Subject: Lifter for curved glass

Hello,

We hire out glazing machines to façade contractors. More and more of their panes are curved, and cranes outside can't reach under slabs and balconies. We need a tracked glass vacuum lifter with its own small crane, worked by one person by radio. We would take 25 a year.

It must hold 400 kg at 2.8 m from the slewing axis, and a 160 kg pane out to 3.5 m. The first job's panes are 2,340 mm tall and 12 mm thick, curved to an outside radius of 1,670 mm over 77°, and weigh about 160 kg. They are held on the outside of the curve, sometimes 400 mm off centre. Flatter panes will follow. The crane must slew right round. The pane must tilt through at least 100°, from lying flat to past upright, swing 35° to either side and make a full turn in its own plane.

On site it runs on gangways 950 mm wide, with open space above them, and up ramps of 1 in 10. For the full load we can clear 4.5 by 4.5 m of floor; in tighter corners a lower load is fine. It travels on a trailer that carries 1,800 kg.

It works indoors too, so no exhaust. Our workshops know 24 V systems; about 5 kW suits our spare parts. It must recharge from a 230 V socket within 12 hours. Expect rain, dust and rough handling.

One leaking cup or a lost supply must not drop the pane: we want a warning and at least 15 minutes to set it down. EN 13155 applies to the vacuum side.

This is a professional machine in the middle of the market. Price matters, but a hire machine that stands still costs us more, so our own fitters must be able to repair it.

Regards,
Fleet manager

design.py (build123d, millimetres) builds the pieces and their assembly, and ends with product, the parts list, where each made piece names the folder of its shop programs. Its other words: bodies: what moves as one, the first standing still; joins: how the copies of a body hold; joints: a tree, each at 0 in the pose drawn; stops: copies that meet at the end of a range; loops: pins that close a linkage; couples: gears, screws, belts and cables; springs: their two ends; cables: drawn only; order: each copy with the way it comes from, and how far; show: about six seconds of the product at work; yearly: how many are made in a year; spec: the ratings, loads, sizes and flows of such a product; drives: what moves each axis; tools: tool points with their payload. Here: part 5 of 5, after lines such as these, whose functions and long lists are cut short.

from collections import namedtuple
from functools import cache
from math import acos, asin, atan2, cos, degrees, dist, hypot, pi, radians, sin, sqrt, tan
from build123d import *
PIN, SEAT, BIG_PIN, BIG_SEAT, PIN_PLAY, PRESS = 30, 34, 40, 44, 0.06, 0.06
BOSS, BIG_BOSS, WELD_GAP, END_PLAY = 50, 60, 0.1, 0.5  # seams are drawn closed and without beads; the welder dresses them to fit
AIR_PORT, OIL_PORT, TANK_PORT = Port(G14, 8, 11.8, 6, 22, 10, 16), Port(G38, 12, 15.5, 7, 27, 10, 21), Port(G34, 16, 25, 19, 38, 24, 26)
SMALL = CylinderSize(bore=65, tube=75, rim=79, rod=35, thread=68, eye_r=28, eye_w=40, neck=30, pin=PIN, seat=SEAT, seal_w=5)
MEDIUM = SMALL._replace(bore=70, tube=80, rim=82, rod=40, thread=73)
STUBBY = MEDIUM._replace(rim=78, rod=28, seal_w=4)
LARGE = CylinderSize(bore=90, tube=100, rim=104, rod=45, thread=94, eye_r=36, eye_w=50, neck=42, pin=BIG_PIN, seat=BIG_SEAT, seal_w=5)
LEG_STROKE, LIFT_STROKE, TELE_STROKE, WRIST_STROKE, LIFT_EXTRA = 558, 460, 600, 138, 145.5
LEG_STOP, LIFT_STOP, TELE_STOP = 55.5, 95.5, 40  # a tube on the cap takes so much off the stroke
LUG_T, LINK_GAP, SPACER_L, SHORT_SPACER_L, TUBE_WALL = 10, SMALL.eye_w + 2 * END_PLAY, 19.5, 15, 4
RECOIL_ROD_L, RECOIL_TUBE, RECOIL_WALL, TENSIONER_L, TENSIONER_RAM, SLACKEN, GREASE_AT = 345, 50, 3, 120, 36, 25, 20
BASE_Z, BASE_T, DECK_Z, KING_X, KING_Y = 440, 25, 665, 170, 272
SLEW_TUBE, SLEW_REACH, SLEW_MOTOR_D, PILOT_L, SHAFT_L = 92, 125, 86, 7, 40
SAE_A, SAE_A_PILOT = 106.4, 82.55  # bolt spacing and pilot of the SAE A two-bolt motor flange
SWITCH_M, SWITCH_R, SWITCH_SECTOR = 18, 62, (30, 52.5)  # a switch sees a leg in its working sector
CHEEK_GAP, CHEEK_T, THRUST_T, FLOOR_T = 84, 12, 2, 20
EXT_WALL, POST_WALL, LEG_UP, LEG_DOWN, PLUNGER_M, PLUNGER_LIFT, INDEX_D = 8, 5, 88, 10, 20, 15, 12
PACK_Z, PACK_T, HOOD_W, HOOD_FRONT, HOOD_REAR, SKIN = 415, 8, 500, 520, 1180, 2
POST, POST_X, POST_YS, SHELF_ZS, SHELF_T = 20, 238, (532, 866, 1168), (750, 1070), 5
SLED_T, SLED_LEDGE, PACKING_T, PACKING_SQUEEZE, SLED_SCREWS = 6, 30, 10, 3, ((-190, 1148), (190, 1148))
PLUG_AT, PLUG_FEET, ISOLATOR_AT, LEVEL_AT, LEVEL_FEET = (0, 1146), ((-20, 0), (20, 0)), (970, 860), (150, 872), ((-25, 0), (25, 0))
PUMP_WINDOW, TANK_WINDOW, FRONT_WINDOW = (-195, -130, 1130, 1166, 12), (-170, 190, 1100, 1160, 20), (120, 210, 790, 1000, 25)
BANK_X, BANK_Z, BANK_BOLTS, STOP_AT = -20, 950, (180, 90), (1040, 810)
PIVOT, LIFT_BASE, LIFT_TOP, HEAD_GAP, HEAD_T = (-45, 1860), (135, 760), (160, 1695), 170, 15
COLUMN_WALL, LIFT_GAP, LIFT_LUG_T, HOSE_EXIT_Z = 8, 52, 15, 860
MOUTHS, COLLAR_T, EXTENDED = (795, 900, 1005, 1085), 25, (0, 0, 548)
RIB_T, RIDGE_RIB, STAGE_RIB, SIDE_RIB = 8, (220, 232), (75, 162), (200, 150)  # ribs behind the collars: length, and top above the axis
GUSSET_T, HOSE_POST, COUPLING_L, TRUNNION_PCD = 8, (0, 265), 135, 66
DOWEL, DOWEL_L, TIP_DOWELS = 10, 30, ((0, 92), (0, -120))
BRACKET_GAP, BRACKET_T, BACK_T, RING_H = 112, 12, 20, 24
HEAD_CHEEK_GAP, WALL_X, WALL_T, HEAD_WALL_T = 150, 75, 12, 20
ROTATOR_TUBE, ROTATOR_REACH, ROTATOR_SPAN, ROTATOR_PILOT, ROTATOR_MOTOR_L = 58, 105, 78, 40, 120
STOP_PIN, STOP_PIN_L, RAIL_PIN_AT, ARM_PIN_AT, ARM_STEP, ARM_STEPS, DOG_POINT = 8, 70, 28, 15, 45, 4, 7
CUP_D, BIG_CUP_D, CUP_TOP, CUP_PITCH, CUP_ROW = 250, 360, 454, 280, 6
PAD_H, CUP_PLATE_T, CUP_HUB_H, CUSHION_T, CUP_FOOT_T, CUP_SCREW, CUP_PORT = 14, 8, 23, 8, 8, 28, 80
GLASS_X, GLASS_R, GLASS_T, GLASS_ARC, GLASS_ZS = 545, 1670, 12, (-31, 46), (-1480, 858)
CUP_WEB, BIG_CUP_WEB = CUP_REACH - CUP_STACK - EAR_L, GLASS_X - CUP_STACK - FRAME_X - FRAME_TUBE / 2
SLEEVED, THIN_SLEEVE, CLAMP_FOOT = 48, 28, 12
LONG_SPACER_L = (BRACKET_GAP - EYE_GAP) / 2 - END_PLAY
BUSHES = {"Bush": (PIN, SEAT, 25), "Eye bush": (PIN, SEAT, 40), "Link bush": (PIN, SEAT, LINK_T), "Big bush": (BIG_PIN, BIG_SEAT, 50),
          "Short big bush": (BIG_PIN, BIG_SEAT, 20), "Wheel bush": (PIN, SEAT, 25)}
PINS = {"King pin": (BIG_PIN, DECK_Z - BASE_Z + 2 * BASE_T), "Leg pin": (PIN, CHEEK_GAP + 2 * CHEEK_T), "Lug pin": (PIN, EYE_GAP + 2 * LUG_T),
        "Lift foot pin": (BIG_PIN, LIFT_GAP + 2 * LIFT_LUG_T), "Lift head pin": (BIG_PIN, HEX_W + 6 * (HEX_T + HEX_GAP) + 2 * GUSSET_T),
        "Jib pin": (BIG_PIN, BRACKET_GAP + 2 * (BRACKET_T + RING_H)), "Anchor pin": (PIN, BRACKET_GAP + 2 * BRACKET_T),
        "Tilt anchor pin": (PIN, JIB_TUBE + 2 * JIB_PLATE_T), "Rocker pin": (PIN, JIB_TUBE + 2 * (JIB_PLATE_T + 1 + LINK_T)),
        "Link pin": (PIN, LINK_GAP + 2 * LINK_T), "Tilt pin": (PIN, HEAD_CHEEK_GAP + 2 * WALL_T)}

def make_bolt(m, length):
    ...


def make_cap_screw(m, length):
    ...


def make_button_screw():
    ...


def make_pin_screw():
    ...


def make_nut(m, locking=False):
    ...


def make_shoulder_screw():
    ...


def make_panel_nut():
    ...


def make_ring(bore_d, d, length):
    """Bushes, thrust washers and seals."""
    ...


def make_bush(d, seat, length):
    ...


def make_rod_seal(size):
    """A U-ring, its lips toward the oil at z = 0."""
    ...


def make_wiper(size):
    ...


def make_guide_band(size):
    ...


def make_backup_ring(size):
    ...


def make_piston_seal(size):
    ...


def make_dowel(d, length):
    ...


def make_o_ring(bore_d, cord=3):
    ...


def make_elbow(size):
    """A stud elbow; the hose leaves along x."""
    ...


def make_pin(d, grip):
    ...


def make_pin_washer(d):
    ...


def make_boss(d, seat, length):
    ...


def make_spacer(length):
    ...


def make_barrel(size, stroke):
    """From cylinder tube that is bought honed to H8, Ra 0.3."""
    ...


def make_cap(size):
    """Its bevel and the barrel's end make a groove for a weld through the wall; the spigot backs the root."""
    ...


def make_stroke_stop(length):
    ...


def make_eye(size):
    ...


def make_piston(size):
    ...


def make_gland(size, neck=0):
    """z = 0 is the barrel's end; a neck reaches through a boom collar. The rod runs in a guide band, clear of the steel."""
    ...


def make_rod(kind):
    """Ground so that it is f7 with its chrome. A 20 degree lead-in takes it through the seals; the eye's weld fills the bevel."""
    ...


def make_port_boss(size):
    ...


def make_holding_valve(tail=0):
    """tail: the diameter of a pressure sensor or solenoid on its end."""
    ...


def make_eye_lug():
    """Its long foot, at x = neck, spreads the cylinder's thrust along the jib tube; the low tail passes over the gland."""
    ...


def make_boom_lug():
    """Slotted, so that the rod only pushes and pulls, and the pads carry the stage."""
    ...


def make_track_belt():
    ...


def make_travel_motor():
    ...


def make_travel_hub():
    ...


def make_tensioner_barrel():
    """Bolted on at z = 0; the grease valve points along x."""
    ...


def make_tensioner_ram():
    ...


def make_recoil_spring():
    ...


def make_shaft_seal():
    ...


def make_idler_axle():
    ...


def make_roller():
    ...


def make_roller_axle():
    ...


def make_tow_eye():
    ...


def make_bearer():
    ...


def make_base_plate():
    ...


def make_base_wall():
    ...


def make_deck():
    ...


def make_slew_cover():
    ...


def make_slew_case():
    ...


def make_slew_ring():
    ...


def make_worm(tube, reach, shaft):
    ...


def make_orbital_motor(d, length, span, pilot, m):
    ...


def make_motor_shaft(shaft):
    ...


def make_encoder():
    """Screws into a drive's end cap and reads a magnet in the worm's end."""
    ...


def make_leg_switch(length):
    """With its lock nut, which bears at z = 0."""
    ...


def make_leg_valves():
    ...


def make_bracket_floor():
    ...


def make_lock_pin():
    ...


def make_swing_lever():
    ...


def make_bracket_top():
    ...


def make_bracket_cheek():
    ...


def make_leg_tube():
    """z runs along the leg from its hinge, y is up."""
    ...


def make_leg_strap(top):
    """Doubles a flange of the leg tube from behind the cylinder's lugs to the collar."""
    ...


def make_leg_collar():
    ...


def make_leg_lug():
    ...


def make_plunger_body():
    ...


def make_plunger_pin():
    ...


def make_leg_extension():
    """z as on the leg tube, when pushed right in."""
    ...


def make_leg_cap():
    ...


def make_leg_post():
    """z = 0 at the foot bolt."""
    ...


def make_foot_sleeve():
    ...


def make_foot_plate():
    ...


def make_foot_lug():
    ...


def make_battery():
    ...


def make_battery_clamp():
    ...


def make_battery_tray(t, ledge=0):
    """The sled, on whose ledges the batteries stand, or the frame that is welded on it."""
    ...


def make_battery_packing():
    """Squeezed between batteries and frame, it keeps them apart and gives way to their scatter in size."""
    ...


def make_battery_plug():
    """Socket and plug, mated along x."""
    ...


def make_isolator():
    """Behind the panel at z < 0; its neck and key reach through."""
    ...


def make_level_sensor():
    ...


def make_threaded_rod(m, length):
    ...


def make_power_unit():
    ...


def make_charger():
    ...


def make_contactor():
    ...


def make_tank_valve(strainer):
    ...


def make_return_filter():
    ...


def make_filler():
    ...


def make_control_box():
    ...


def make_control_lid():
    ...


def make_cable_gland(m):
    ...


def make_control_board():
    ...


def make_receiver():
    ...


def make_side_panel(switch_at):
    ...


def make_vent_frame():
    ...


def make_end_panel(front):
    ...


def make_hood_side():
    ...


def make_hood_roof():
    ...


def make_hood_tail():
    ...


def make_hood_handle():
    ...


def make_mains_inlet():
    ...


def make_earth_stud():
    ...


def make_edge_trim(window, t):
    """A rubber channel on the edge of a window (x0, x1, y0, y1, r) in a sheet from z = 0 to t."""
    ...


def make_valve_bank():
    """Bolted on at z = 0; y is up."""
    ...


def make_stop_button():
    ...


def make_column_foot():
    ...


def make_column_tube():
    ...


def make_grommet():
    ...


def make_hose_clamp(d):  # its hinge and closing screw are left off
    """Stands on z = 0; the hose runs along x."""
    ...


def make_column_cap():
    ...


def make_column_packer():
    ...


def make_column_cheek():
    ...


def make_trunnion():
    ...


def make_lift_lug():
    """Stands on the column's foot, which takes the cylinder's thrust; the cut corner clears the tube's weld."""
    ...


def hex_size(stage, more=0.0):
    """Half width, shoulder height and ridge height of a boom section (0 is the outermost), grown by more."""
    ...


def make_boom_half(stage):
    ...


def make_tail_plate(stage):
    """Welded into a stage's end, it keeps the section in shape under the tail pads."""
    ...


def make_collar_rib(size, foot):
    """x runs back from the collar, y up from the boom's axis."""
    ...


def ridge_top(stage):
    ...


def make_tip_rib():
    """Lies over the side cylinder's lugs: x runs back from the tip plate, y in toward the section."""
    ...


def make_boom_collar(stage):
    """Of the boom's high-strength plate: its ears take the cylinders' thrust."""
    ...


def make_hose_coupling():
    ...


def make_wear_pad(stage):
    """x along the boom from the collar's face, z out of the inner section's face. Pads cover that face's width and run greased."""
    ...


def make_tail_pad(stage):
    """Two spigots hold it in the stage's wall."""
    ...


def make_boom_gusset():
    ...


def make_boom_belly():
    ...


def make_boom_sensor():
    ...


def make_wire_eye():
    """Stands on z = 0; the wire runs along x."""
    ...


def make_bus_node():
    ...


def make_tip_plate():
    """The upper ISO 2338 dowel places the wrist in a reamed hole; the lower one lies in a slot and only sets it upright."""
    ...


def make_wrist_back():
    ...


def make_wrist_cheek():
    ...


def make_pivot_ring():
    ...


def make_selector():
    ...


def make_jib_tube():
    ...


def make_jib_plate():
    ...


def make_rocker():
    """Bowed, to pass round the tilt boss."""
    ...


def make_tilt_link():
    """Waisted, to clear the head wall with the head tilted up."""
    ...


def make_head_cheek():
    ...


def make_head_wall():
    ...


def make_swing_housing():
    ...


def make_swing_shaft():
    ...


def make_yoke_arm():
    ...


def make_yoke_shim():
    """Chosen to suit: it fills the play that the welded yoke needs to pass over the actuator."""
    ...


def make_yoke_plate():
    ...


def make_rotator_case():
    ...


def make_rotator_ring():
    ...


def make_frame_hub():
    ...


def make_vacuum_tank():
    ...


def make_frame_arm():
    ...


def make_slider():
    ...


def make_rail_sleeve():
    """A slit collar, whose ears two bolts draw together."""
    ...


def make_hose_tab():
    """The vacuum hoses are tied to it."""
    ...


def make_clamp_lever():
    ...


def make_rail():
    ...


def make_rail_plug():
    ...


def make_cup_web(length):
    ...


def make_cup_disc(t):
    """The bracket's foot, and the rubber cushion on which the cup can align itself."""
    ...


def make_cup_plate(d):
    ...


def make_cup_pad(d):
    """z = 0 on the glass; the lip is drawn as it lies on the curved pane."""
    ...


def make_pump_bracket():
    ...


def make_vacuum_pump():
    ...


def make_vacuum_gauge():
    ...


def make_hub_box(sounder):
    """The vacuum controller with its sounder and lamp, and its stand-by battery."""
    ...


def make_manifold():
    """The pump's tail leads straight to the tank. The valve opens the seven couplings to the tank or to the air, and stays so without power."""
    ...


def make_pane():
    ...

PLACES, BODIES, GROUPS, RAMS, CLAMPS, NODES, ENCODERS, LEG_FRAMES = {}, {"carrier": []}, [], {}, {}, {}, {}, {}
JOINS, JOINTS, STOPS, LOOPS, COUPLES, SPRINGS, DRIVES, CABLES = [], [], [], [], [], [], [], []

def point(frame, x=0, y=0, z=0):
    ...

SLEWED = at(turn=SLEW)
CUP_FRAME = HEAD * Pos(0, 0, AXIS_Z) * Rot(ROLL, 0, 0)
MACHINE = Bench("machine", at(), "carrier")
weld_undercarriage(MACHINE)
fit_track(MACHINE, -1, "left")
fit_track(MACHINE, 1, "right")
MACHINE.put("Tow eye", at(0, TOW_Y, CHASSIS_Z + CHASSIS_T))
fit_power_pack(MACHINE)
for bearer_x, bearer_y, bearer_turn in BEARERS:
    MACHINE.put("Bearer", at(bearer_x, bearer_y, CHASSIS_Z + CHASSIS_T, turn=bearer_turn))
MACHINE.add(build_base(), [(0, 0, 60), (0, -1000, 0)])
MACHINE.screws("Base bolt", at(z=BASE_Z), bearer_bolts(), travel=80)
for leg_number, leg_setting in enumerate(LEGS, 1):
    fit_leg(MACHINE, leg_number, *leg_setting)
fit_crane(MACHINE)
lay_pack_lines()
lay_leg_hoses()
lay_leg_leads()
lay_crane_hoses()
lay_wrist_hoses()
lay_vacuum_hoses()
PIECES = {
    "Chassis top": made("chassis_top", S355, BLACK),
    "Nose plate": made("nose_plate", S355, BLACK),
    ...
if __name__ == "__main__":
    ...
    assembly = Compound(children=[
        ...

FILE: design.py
        *[place * make_idler_axle() for place in PLACES["Idler axle"]],  # Idler axle
        *[place * make_recoil_spring() for place in PLACES["Recoil spring"]],  # Recoil spring
        *[place * make_roller() for place in PLACES["Roller"]],  # Roller
        *[place * make_roller_axle() for place in PLACES["Roller axle"]],  # Roller axle
        *[place * make_bearer() for place in PLACES["Bearer"]],  # Bearer
        *[place * make_base_plate() for place in PLACES["Base plate"]],  # Base plate
        *[place * make_base_wall() for place in PLACES["Base wall"]],  # Base wall
        *[place * make_deck() for place in PLACES["Deck"]],  # Deck
        *[place * make_slew_cover() for place in PLACES["Slew cover"]],  # Slew cover
        *[place * make_boss(BIG_BOSS, BIG_SEAT, DECK_Z - BASE_Z - 2 * THRUST_T - END_PLAY) for place in PLACES["King sleeve"]],  # King sleeve
        *[place * make_bracket_floor() for place in PLACES["Bracket floor"]],  # Bracket floor
        *[place * make_bracket_top() for place in PLACES["Bracket top"]],  # Bracket top
        *[place * make_bracket_cheek() for place in PLACES["Bracket cheek"]],  # Bracket cheek
        *[place * make_leg_tube() for place in PLACES["Leg tube"]],  # Leg tube
        *[place * make_leg_collar() for place in PLACES["Leg collar"]],  # Leg collar
        *[place * make_leg_strap(True) for place in PLACES["Top strap"]],  # Top strap
        *[place * make_leg_strap(False) for place in PLACES["Bottom strap"]],  # Bottom strap
        *[place * make_leg_lug() for place in PLACES["Leg lug"]],  # Leg lug
        *[place * make_leg_extension() for place in PLACES["Leg extension"]],  # Leg extension
        *[place * make_leg_cap() for place in PLACES["Leg cap"]],  # Leg cap
        *[place * make_leg_post() for place in PLACES["Leg post"]],  # Leg post
        *[place * make_foot_sleeve() for place in PLACES["Foot sleeve"]],  # Foot sleeve
        *[place * make_foot_plate() for place in PLACES["Foot plate"]],  # Foot plate
        *[place * make_foot_lug() for place in PLACES["Foot lug"]],  # Foot lug
        *[place * make_battery_tray(SHELF_T) for place in PLACES["Battery tray"]],  # Battery tray
        *[place * make_battery_tray(SLED_T, SLED_LEDGE) for place in PLACES["Battery sled"]],  # Battery sled
        *[place * make_battery_packing() for place in PLACES["Battery packing"]],  # Battery packing
        *[place * make_battery_clamp() for place in PLACES["Battery clamp"]],  # Battery clamp
        *[place * make_control_board() for place in PLACES["Control board"]],  # Control board
        *[place * make_end_panel(True) for place in PLACES["Front panel"]],  # Front panel
        *[place * make_end_panel(False) for place in PLACES["Rear panel"]],  # Rear panel
        *[place * make_side_panel(ISOLATOR_AT) for place in PLACES["Left panel"]],  # Left panel
        *[place * make_side_panel(STOP_AT) for place in PLACES["Right panel"]],  # Right panel
        *[place * make_vent_frame() for place in PLACES["Vent frame"]],  # Vent frame
        *[place * make_hood_roof() for place in PLACES["Hood roof"]],  # Hood roof
        *[place * make_hood_tail() for place in PLACES["Hood tail"]],  # Hood tail
        *[place * make_hood_side() for place in PLACES["Hood side"]],  # Hood side
        *[place * make_hood_handle() for place in PLACES["Hood handle"]],  # Hood handle
        *[place * make_barrel(MEDIUM, LEG_STROKE) for place in PLACES["Leg barrel"]],  # Leg barrel
        *[place * make_barrel(SMALL, TELE_STROKE) for place in PLACES["Telescope barrel"]],  # Telescope barrel
        *[place * make_barrel(STUBBY, WRIST_STROKE) for place in PLACES["Wrist barrel"]],  # Wrist barrel
        *[place * make_barrel(LARGE, LIFT_STROKE) for place in PLACES["Lift barrel"]],  # Lift barrel
        *[place * make_cap(MEDIUM) for place in PLACES["Cylinder cap"]],  # Cylinder cap
        *[place * make_cap(SMALL) for place in PLACES["Telescope cap"]],  # Telescope cap
        *[place * make_cap(LARGE) for place in PLACES["Lift cap"]],  # Lift cap
        *[place * make_stroke_stop(LEG_STOP) for place in PLACES["Leg stop"]],  # Leg stop
        *[place * make_stroke_stop(LIFT_STOP) for place in PLACES["Lift stop"]],  # Lift stop
        *[place * make_stroke_stop(TELE_STOP) for place in PLACES["Telescope stop"]],  # Telescope stop
        *[place * make_eye(SMALL) for place in PLACES["Cylinder eye"]],  # Cylinder eye
        *[place * make_eye(SMALL) for place in PLACES["Telescope eye"]],  # Telescope eye
        *[place * make_eye(LARGE) for place in PLACES["Lift eye"]],  # Lift eye
        *[place * make_gland(MEDIUM) for place in PLACES["Cylinder gland"]],  # Cylinder gland
        *[place * make_gland(SMALL, COLLAR_T) for place in PLACES["Telescope gland"]],  # Telescope gland
        *[place * make_gland(STUBBY) for place in PLACES["Wrist gland"]],  # Wrist gland
        *[place * make_gland(LARGE) for place in PLACES["Lift gland"]],  # Lift gland
        *[place * make_piston(MEDIUM) for place in PLACES["Cylinder piston"]],  # Cylinder piston
        *[place * make_piston(SMALL) for place in PLACES["Telescope piston"]],  # Telescope piston
        *[place * make_piston(STUBBY) for place in PLACES["Wrist piston"]],  # Wrist piston
        *[place * make_piston(LARGE) for place in PLACES["Lift piston"]],  # Lift piston
        *[place * make_rod("Leg") for place in PLACES["Leg rod"]],  # Leg rod
        *[place * make_rod("Telescope") for place in PLACES["Telescope rod"]],  # Telescope rod
        *[place * make_rod("Short telescope") for place in PLACES["Short telescope rod"]],  # Short telescope rod
        *[place * make_rod("Wrist") for place in PLACES["Wrist rod"]],  # Wrist rod
        *[place * make_rod("Lift") for place in PLACES["Lift rod"]],  # Lift rod
        *[place * make_port_boss(OIL_PORT) for place in PLACES["Port boss"]],  # Port boss
        *[place * make_port_boss(TANK_PORT) for place in PLACES["Tank boss"]],  # Tank boss
        *[place * make_port_boss(AIR_PORT) for place in PLACES["Vacuum boss"]],  # Vacuum boss
        *[place * make_pin(*PINS["King pin"]) for place in PLACES["King pin"]],  # King pin
        *[place * make_pin(*PINS["Leg pin"]) for place in PLACES["Leg pin"]],  # Leg pin
        *[place * make_pin(*PINS["Lug pin"]) for place in PLACES["Lug pin"]],  # Lug pin
        *[place * make_pin(*PINS["Lift foot pin"]) for place in PLACES["Lift foot pin"]],  # Lift foot pin
        *[place * make_pin(*PINS["Lift head pin"]) for place in PLACES["Lift head pin"]],  # Lift head pin
        *[place * make_pin(*PINS["Jib pin"]) for place in PLACES["Jib pin"]],  # Jib pin
        *[place * make_pin(*PINS["Anchor pin"]) for place in PLACES["Anchor pin"]],  # Anchor pin
        *[place * make_pin(*PINS["Tilt anchor pin"]) for place in PLACES["Tilt anchor pin"]],  # Tilt anchor pin
        *[place * make_pin(*PINS["Rocker pin"]) for place in PLACES["Rocker pin"]],  # Rocker pin
        *[place * make_pin(*PINS["Link pin"]) for place in PLACES["Link pin"]],  # Link pin
        *[place * make_pin(*PINS["Tilt pin"]) for place in PLACES["Tilt pin"]],  # Tilt pin
        *[place * make_pin_washer(PIN) for place in PLACES["Pin washer"]],  # Pin washer
        *[place * make_pin_washer(BIG_PIN) for place in PLACES["Big pin washer"]],  # Big pin washer
        *[place * make_spacer(SPACER_L) for place in PLACES["Spacer"]],  # Spacer
        *[place * make_spacer(SHORT_SPACER_L) for place in PLACES["Short spacer"]],  # Short spacer
        *[place * make_spacer(LONG_SPACER_L) for place in PLACES["Long spacer"]],  # Long spacer
        *[place * make_column_foot() for place in PLACES["Column foot"]],  # Column foot
        *[place * make_column_tube() for place in PLACES["Column tube"]],  # Column tube
        *[place * make_column_cap() for place in PLACES["Column cap"]],  # Column cap
        *[place * make_column_packer() for place in PLACES["Column packer"]],  # Column packer
        *[place * make_column_cheek() for place in PLACES["Column cheek"]],  # Column cheek
        *[place * make_lift_lug() for place in PLACES["Lift lug"]],  # Lift lug
        *[place * make_trunnion() for place in PLACES["Trunnion"]],  # Trunnion
        *[place * make_boom_half(0) for place in PLACES["Boom half"]],  # Boom half
        *[place * make_boom_half(1) for place in PLACES["First stage half"]],  # First stage half
        *[place * make_boom_half(2) for place in PLACES["Second stage half"]],  # Second stage half
        *[place * make_boom_half(3) for place in PLACES["Third stage half"]],  # Third stage half
        *[place * make_boom_collar(0) for place in PLACES["Boom collar"]],  # Boom collar
        *[place * make_boom_collar(1) for place in PLACES["First stage collar"]],  # First stage collar
        *[place * make_boom_collar(2) for place in PLACES["Second stage collar"]],  # Second stage collar
        *[place * make_tip_plate() for place in PLACES["Tip plate"]],  # Tip plate
        *[place * make_tip_rib() for place in PLACES["Tip rib"]],  # Tip rib
        *[place * make_collar_rib(SIDE_RIB, 0) for place in PLACES["Side rib"]],  # Side rib
        *[place * make_collar_rib(RIDGE_RIB, ridge_top(0)) for place in PLACES["Boom rib"]],  # Boom rib
        *[place * make_collar_rib(STAGE_RIB, ridge_top(1)) for place in PLACES["First stage rib"]],  # First stage rib
        *[place * make_collar_rib(STAGE_RIB, ridge_top(2)) for place in PLACES["Second stage rib"]],  # Second stage rib
        *[place * make_tail_plate(1) for place in PLACES["First stage tail plate"]],  # First stage tail plate
        *[place * make_tail_plate(2) for place in PLACES["Second stage tail plate"]],  # Second stage tail plate
        *[place * make_tail_plate(3) for place in PLACES["Third stage tail plate"]],  # Third stage tail plate

        *[place * make_boom_lug() for place in PLACES["Boom lug"]],  # Boom lug
        *[place * make_eye_lug() for place in PLACES["Jib lug"]],  # Jib lug
        *[place * make_boom_gusset() for place in PLACES["Boom gusset"]],  # Boom gusset
        *[place * make_boss(BIG_BOSS, BIG_PIN, hex_size(0)[0] + GUSSET_T - LIFT_GAP / 2) for place in PLACES["Gusset boss"]],  # Gusset boss
        *[place * make_boss(BIG_BOSS, BIG_SEAT, HEAD_GAP / 2 - hex_size(0)[0] - END_PLAY) for place in PLACES["Trunnion boss"]],  # Trunnion boss
        *[place * make_boom_belly() for place in PLACES["Boom belly"]],  # Boom belly
        *[place * make_wear_pad(1) for place in PLACES["First stage wear pad"]],  # First stage wear pad
        *[place * make_wear_pad(2) for place in PLACES["Second stage wear pad"]],  # Second stage wear pad
        *[place * make_wear_pad(3) for place in PLACES["Third stage wear pad"]],  # Third stage wear pad
        *[place * make_tail_pad(1) for place in PLACES["First stage tail pad"]],  # First stage tail pad
        *[place * make_tail_pad(2) for place in PLACES["Second stage tail pad"]],  # Second stage tail pad
        *[place * make_tail_pad(3) for place in PLACES["Third stage tail pad"]],  # Third stage tail pad
        *[place * make_wrist_back() for place in PLACES["Wrist back"]],  # Wrist back
        *[place * make_wrist_cheek() for place in PLACES["Wrist cheek"]],  # Wrist cheek
        *[place * make_pivot_ring() for place in PLACES["Pivot ring"]],  # Pivot ring
        *[place * make_jib_tube() for place in PLACES["Jib tube"]],  # Jib tube
        *[place * make_jib_plate() for place in PLACES["Jib plate"]],  # Jib plate
        *[place * make_boss(BIG_BOSS, BIG_SEAT, BRACKET_GAP - 2 * END_PLAY) for place in PLACES["Jib boss"]],  # Jib boss
        *[place * make_boss(BOSS, SEAT, HEAD_CHEEK_GAP - 2 * END_PLAY) for place in PLACES["Tilt boss"]],  # Tilt boss
        *[place * make_rocker() for place in PLACES["Rocker"]],  # Rocker
        *[place * make_tilt_link() for place in PLACES["Tilt link"]],  # Tilt link
        *[place * make_head_wall() for place in PLACES["Head wall"]],  # Head wall
        *[place * make_head_cheek() for place in PLACES["Head cheek"]],  # Head cheek
        *[place * make_yoke_plate() for place in PLACES["Yoke plate"]],  # Yoke plate
        *[place * make_yoke_arm() for place in PLACES["Yoke arm"]],  # Yoke arm
        *[place * make_yoke_shim() for place in PLACES["Yoke shim"]],  # Yoke shim
        *[place * make_frame_hub() for place in PLACES["Frame hub"]],  # Frame hub
        *[place * make_vacuum_tank() for place in PLACES["Vacuum tank"]],  # Vacuum tank
        *[place * make_frame_arm() for place in PLACES["Frame arm"]],  # Frame arm
        *[place * make_pump_bracket() for place in PLACES["Pump bracket"]],  # Pump bracket
        *[place * make_slider() for place in PLACES["Slider"]],  # Slider
        *[place * make_rail_sleeve() for place in PLACES["Rail sleeve"]],  # Rail sleeve
        *[place * make_hose_tab() for place in PLACES["Hose tab"]],  # Hose tab
        *[place * make_rail() for place in PLACES["Rail"]],  # Rail
        *[place * make_cup_web(CUP_WEB) for place in PLACES["Cup web"]],  # Cup web
        *[place * make_cup_web(BIG_CUP_WEB) for place in PLACES["Big cup web"]],  # Big cup web
        *[place * make_cup_disc(CUP_FOOT_T) for place in PLACES["Cup foot"]],  # Cup foot
        *[place * make_cup_disc(CUSHION_T) for place in PLACES["Cup cushion"]],  # Cup cushion
        *[place * make_cup_plate(CUP_D) for place in PLACES["Cup plate"]],  # Cup plate
        *[place * make_cup_plate(BIG_CUP_D) for place in PLACES["Big cup plate"]],  # Big cup plate
        *[place * make_cap_screw(10, 20) for place in PLACES["Drive screw"]],  # Drive screw
        *[place * make_cap_screw(10, 30) for place in PLACES["Flange screw"]],  # Flange screw
        *[place * make_cap_screw(12, 30) for place in PLACES["Motor screw"]],  # Motor screw
        *[place * make_cap_screw(12, 35) for place in PLACES["Actuator screw"]],  # Actuator screw
        *[place * make_cap_screw(16, 40) for place in PLACES["Piston screw"]],  # Piston screw
        *[place * make_cap_screw(8, 20) for place in PLACES["Short screw"]],  # Short screw
        *[place * make_cap_screw(8, 25) for place in PLACES["Medium screw"]],  # Medium screw
        *[place * make_cap_screw(8, 40) for place in PLACES["Long screw"]],  # Long screw
        *[place * make_cap_screw(8, 45) for place in PLACES["Selector screw"]],  # Selector screw
        *[place * make_cap_screw(6, 16) for place in PLACES["Small screw"]],  # Small screw
        *[place * make_cap_screw(6, 20) for place in PLACES["Pad screw"]],  # Pad screw
        *[place * make_cap_screw(6, 35) for place in PLACES["Plug screw"]],  # Plug screw
        *[place * make_cap_screw(4, 16) for place in PLACES["Lid screw"]],  # Lid screw
        *[place * make_cap_screw(3, 8) for place in PLACES["Board screw"]],  # Board screw
        *[place * make_button_screw() for place in PLACES["Panel screw"]],  # Panel screw
        *[place * make_pin_screw() for place in PLACES["Pin screw"]],  # Pin screw
        *[place * make_bolt(8, 16) for place in PLACES["Pin bolt"]],  # Pin bolt
        *[place * make_bolt(8, 25) for place in PLACES["Clamp bolt"]],  # Clamp bolt
        *[place * make_bolt(12, 20) for place in PLACES["Stop bolt"]],  # Stop bolt
        *[place * make_bolt(12, 25) for place in PLACES["Flange bolt"]],  # Flange bolt
        *[place * make_bolt(12, 35) for place in PLACES["Rotator bolt"]],  # Rotator bolt
        *[place * make_bolt(16, 45) for place in PLACES["Tip bolt"]],  # Tip bolt
        *[place * make_bolt(16, 50) for place in PLACES["Slew bolt"]],  # Slew bolt
        *[place * make_bolt(16, 70) for place in PLACES["Base bolt"]],  # Base bolt
        *[place * make_bolt(16, 100) for place in PLACES["Foot bolt"]],  # Foot bolt
        *[place * make_nut(16, True) for place in PLACES["Lock nut"]],  # Lock nut
        *[place * make_nut(10, True) for place in PLACES["Tie nut"]],  # Tie nut
        *[place * make_dowel(DOWEL, DOWEL_L) for place in PLACES["Dowel"]],  # Dowel
        *[place * make_threaded_rod(16, RECOIL_ROD_L) for place in PLACES["Recoil rod"]],  # Recoil rod
        *[place * make_threaded_rod(10, 315) for place in PLACES["Battery tie"]],  # Battery tie
        *[place * make_o_ring(65) for place in PLACES["Cylinder gland ring"]],  # Cylinder gland ring
        *[place * make_o_ring(60) for place in PLACES["Telescope gland ring"]],  # Telescope gland ring
        *[place * make_o_ring(MEDIUM.rod, 2) for place in PLACES["Cylinder piston ring"]],  # Cylinder piston ring
        *[place * make_o_ring(SMALL.rod, 2) for place in PLACES["Telescope piston ring"]],  # Telescope piston ring
        *[place * make_o_ring(STUBBY.rod, 2) for place in PLACES["Wrist piston ring"]],  # Wrist piston ring
        *[place * make_o_ring(LARGE.rod, 2) for place in PLACES["Lift piston ring"]],  # Lift piston ring
        *[place * make_o_ring(85) for place in PLACES["Lift gland ring"]],  # Lift gland ring
        *[place * make_cable_gland(12) for place in PLACES["Cable gland"]],  # Cable gland
        *[place * make_cable_gland(16) for place in PLACES["Big cable gland"]],  # Big cable gland
        *[place * make_track_belt() for place in PLACES["Track belt"]],  # Track belt
        *[place * make_travel_motor() for place in PLACES["Travel motor"]],  # Travel motor
        *[place * make_travel_hub() for place in PLACES["Travel hub"]],  # Travel hub
        *[place * make_tensioner_barrel() for place in PLACES["Tensioner barrel"]],  # Tensioner barrel
        *[place * make_tensioner_ram() for place in PLACES["Tensioner ram"]],  # Tensioner ram
        *[place * make_tow_eye() for place in PLACES["Tow eye"]],  # Tow eye
        *[place * make_slew_case() for place in PLACES["Slew case"]],  # Slew case
        *[place * make_slew_ring() for place in PLACES["Slew ring"]],  # Slew ring
        *[place * make_worm(SLEW_TUBE, SLEW_REACH, 25) for place in PLACES["Slew worm"]],  # Slew worm
        *[place * make_orbital_motor(SLEW_MOTOR_D, 140, SAE_A, SAE_A_PILOT, 12) for place in PLACES["Slew motor"]],  # Slew motor
        *[place * make_motor_shaft(25) for place in PLACES["Slew motor shaft"]],  # Slew motor shaft
        *[place * make_rotator_case() for place in PLACES["Rotator case"]],  # Rotator case
        *[place * make_rotator_ring() for place in PLACES["Rotator ring"]],  # Rotator ring
        *[place * make_worm(ROTATOR_TUBE, ROTATOR_REACH, 16) for place in PLACES["Rotator worm"]],  # Rotator worm
        *[place * make_orbital_motor(ROTATOR_TUBE, ROTATOR_MOTOR_L, ROTATOR_SPAN, ROTATOR_PILOT, 8) for place in PLACES["Rotator motor"]],  # Rotator motor
        *[place * make_motor_shaft(16) for place in PLACES["Rotator motor shaft"]],  # Rotator motor shaft
        *[place * make_swing_housing() for place in PLACES["Swing housing"]],  # Swing housing
        *[place * make_swing_shaft() for place in PLACES["Swing shaft"]],  # Swing shaft
        *[place * make_leg_valves() for place in PLACES["Leg valves"]],  # Leg valves
        *[place * make_valve_bank() for place in PLACES["Valve bank"]],  # Valve bank
        *[place * make_selector() for place in PLACES["Selector"]],  # Selector
        *[place * make_holding_valve() for place in PLACES["Holding valve"]],  # Holding valve
        *[place * make_holding_valve(20) for place in PLACES["Load valve"]],  # Load valve
        *[place * make_holding_valve(20) for place in PLACES["Leg lock valve"]],  # Leg lock valve
        *[place * make_holding_valve(28) for place in PLACES["Stage valve"]],  # Stage valve
        *[place * make_tank_valve(True) for place in PLACES["Suction tail"]],  # Suction tail
        *[place * make_tank_valve(False) for place in PLACES["Drain cock"]],  # Drain cock
        *[place * make_return_filter() for place in PLACES["Return filter"]],  # Return filter
        *[place * make_elbow(OIL_PORT) for place in PLACES["Oil elbow"]],  # Oil elbow
        *[place * make_elbow(AIR_PORT) for place in PLACES["Cup elbow"]],  # Cup elbow
        *[place * make_nut(PLUNGER_M) for place in PLACES["Plunger nut"]],  # Plunger nut
        *[place * make_nut(12) for place in PLACES["Stop nut"]],  # Stop nut
        *[place * make_nut(SWITCH_M) for place in PLACES["Switch nut"]],  # Switch nut
        *[place * make_nut(10) for place in PLACES["Clamp nut"]],  # Clamp nut
        *[place * make_plunger_body() for place in PLACES["Plunger body"]],  # Plunger body
        *[place * make_plunger_pin() for place in PLACES["Plunger pin"]],  # Plunger pin
        *[place * make_lock_pin() for place in PLACES["Lock pin"]],  # Lock pin
        *[place * make_swing_lever() for place in PLACES["Swing lever"]],  # Swing lever
        *[place * make_clamp_lever() for place in PLACES["Clamp lever"]],  # Clamp lever
        *[place * make_battery() for place in PLACES["Battery"]],  # Battery
        *[place * make_battery_plug() for place in PLACES["Battery plug"]],  # Battery plug
        *[place * make_isolator() for place in PLACES["Isolator"]],  # Isolator
        *[place * make_power_unit() for place in PLACES["Power unit"]],  # Power unit
        *[place * make_charger() for place in PLACES["Charger"]],  # Charger
        *[place * make_contactor() for place in PLACES["Contactor"]],  # Contactor
        *[place * make_mains_inlet() for place in PLACES["Mains inlet"]],  # Mains inlet
        *[place * make_earth_stud() for place in PLACES["Earth stud"]],  # Earth stud
        *[place * make_edge_trim(PUMP_WINDOW, SHELF_T) for place in PLACES["Pump shelf trim"]],  # Pump shelf trim
        *[place * make_edge_trim(TANK_WINDOW, SHELF_T) for place in PLACES["Tank shelf trim"]],  # Tank shelf trim
        *[place * make_edge_trim(FRONT_WINDOW, 2 * SKIN) for place in PLACES["Front panel trim"]],  # Front panel trim
        *[place * make_grommet() for place in PLACES["Column grommet"]],  # Column grommet
        *[place * make_hose_clamp(SLEEVED) for place in PLACES["Hose clamp"]],  # Hose clamp
        *[place * make_hose_clamp(THIN_SLEEVE) for place in PLACES["Small hose clamp"]],  # Small hose clamp
        *[place * make_filler() for place in PLACES["Filler"]],  # Filler
        *[place * make_control_box() for place in PLACES["Control box"]],  # Control box
        *[place * make_control_lid() for place in PLACES["Control lid"]],  # Control lid
        *[place * make_receiver() for place in PLACES["Receiver"]],  # Receiver
        *[place * make_level_sensor() for place in PLACES["Level sensor"]],  # Level sensor
        *[place * make_stop_button() for place in PLACES["Stop button"]],  # Stop button
        *[place * make_panel_nut() for place in PLACES["Panel nut"]],  # Panel nut
        *[place * make_hose_coupling() for place in PLACES["Hose coupling"]],  # Hose coupling
        *[place * make_boom_sensor() for place in PLACES["Boom sensor"]],  # Boom sensor
        *[place * make_wire_eye() for place in PLACES["Wire eye"]],  # Wire eye
        *[place * make_bus_node() for place in PLACES["Bus node"]],  # Bus node
        *[place * make_encoder() for place in PLACES["Encoder"]],  # Encoder
        *[place * make_leg_switch(33) for place in PLACES["Sector switch"]],  # Sector switch
        *[place * make_leg_switch(12) for place in PLACES["Extension switch"]],  # Extension switch
        *[place * make_vacuum_pump() for place in PLACES["Vacuum pump"]],  # Vacuum pump
        *[place * make_vacuum_gauge() for place in PLACES["Vacuum gauge"]],  # Vacuum gauge
        *[place * make_hub_box(True) for place in PLACES["Vacuum alarm"]],  # Vacuum alarm
        *[place * make_hub_box(False) for place in PLACES["Stand-by battery"]],  # Stand-by battery
        *[place * make_manifold() for place in PLACES["Manifold"]],  # Manifold
        *[place * make_cup_pad(CUP_D) for place in PLACES["Cup pad"]],  # Cup pad
        *[place * make_cup_pad(BIG_CUP_D) for place in PLACES["Big cup pad"]],  # Big cup pad
        *[place * make_rod_seal(MEDIUM) for place in PLACES["Cylinder rod seal"]],  # Cylinder rod seal
        *[place * make_wiper(MEDIUM) for place in PLACES["Cylinder wiper"]],  # Cylinder wiper
        *[place * make_guide_band(MEDIUM) for place in PLACES["Cylinder guide band"]],  # Cylinder guide band
        *[place * make_piston_seal(MEDIUM) for place in PLACES["Cylinder piston seal"]],  # Cylinder piston seal
        *[place * make_backup_ring(MEDIUM) for place in PLACES["Cylinder back-up ring"]],  # Cylinder back-up ring
        *[place * make_rod_seal(SMALL) for place in PLACES["Telescope rod seal"]],  # Telescope rod seal
        *[place * make_wiper(SMALL) for place in PLACES["Telescope wiper"]],  # Telescope wiper
        *[place * make_guide_band(SMALL) for place in PLACES["Telescope guide band"]],  # Telescope guide band
        *[place * make_piston_seal(SMALL) for place in PLACES["Telescope piston seal"]],  # Telescope piston seal
        *[place * make_backup_ring(SMALL) for place in PLACES["Telescope back-up ring"]],  # Telescope back-up ring
        *[place * make_rod_seal(LARGE) for place in PLACES["Lift rod seal"]],  # Lift rod seal
        *[place * make_wiper(LARGE) for place in PLACES["Lift wiper"]],  # Lift wiper
        *[place * make_guide_band(LARGE) for place in PLACES["Lift guide band"]],  # Lift guide band
        *[place * make_piston_seal(LARGE) for place in PLACES["Lift piston seal"]],  # Lift piston seal
        *[place * make_backup_ring(LARGE) for place in PLACES["Lift back-up ring"]],  # Lift back-up ring
        *[place * make_rod_seal(STUBBY) for place in PLACES["Wrist rod seal"]],  # Wrist rod seal
        *[place * make_wiper(STUBBY) for place in PLACES["Wrist wiper"]],  # Wrist wiper
        *[place * make_guide_band(STUBBY) for place in PLACES["Wrist guide band"]],  # Wrist guide band
        *[place * make_bush(*BUSHES["Bush"]) for place in PLACES["Bush"]],  # Bush
        *[place * make_bush(*BUSHES["Wheel bush"]) for place in PLACES["Wheel bush"]],  # Wheel bush
        *[place * make_shaft_seal() for place in PLACES["Shaft seal"]],  # Shaft seal
        *[place * make_bush(*BUSHES["Eye bush"]) for place in PLACES["Eye bush"]],  # Eye bush
        *[place * make_bush(*BUSHES["Link bush"]) for place in PLACES["Link bush"]],  # Link bush
        *[place * make_bush(*BUSHES["Big bush"]) for place in PLACES["Big bush"]],  # Big bush
        *[place * make_bush(*BUSHES["Short big bush"]) for place in PLACES["Short big bush"]],  # Short big bush
        *[place * make_ring(8.4, 40, 3) for place in PLACES["Flat washer"]],  # Flat washer
        *[place * make_shoulder_screw() for place in PLACES["Cup screw"]],  # Cup screw
        *[place * make_ring(6.4, 18, 1.6) for place in PLACES["Pad washer"]],  # Pad washer
        *[place * make_rail_plug() for place in PLACES["Rail plug"]],  # Rail plug
        *[place * make_ring(STOP_PIN - 3, STOP_PIN + PRESS, STOP_PIN_L) for place in PLACES["Stop pin"]],  # Stop pin
        *[place * make_ring(BIG_PIN + 1, BIG_BOSS + 2, THRUST_T) for place in PLACES["Thrust washer"]],  # Thrust washer
        *[place * make_pane() for place in PLACES["Pane"]],  # Pane
    ])

product = {
    "name": "Tracked glass vacuum lifter",
    "yearly": 25,
    "pieces": PIECES,
    "bodies": BODIES,
    "joins": JOINS,
    "joints": JOINTS,
    "stops": STOPS,
    "loops": LOOPS,
    "couples": COUPLES,
    "springs": SPRINGS,
    "drives": DRIVES,
    # 400 kg is rated to 2.8 m radius, 18 kNm with boom and head, when all four legs are drawn right out in their working sector. With any
    # other setting the limiter takes the chart of the worst one at that slew angle. It frees the crane only when the base is level and all
    # four feet bear, lets the loaded boom over a front leg only while the other front foot bears, stops every move outward when two feet
    # go light, and locks the legs while the crane is loaded
    "tools": [{"on": "Frame hub-1", "at": point(SLEWED * CUP_FRAME, GLASS_X), "payload_kg": 400}],
    # Rails: 230 V, 3 A from the fused inlet to the charger, its earth on a stud of the frame, from which a 2.5 mm2 lead bonds the rear panel.
    # 24 V from four 6 V 225 Ah batteries, through their plug and the keyed isolator: 210 A through the 250 A fuse and the contactor to the pump
    # motor (50 mm2), 10 A to the control board (15 A fuse).
    # The charger feeds 25 A in ahead of the isolator (30 A fuse). The board makes 5 V, 0.05 A, and fuses four branches: logic and radio 1 A,
    # valves 5 A, boom 4 A, vacuum 7.5 A. The stop button breaks the coil feed of relays K1 and K2, whose contacts in series feed the valves and
    # the contactor's coil and are both read back: cylinders, motors and travel brakes then lose their oil, and the holding valves shut.
    # J1 supply. J2 contactor coil, switched on demand by Q3, and the motor's thermal switch. J5 stop button. J6 receiver and level sensor (bus).
    # J3 (safe 24 V, bus): main valve bank, slew encoder, and a node for each side: 4 leg coils, 2 foot-load sensors, 2 sector and 2 extension switches.
    # J4 (boom 24 V, vacuum 24 V, bus): lift pressure and boom sensors, boom node (3 stage solenoids), wrist node (3 selector coils), rotator
    # encoder and vacuum controller. That reads both tanks and both cup lines, works the suck and release valves, runs each pump through a fuse
    # of its own, and holds the crane until there is vacuum. If its supply fails it sounds, and pumps on from the stand-by battery for 20 minutes.
    # The cable from J4 up the column, along the boom and through the wrist node to the vacuum controller has 5 x 1.5 mm2.
    # Leads of 8 mm and less are multi-core, and a sleeve with its hoses and cable is one line
    "cables": CABLES,
    "order": MACHINE.steps,
    "show": [{"move": {"lift cylinder": 80, "tilt cylinder": 30}, "seconds": 1},
             {"move": {"slew": -35, "telescope 1": 400, "jib cylinder": 25}, "seconds": 1},
             {"move": {"telescope 2": 200, "rotator": 90}, "seconds": 1},
             {"move": {"telescope 3": -300, "side swing": 20}, "seconds": 0.8},
             {"move": {"telescope 3": 0, "side swing": 0}, "seconds": 0.8},
             {"move": {"telescope 2": 0, "rotator": 0}, "seconds": 0.8},
             {"move": {"slew": 0, "telescope 1": 0, "jib cylinder": 0}, "seconds": 0.8},
             {"move": {"lift cylinder": 0, "tilt cylinder": 0}, "seconds": 0.8}],
    "spec": {"grams": 1600000, "volts": 24, "watts": 5000},
}
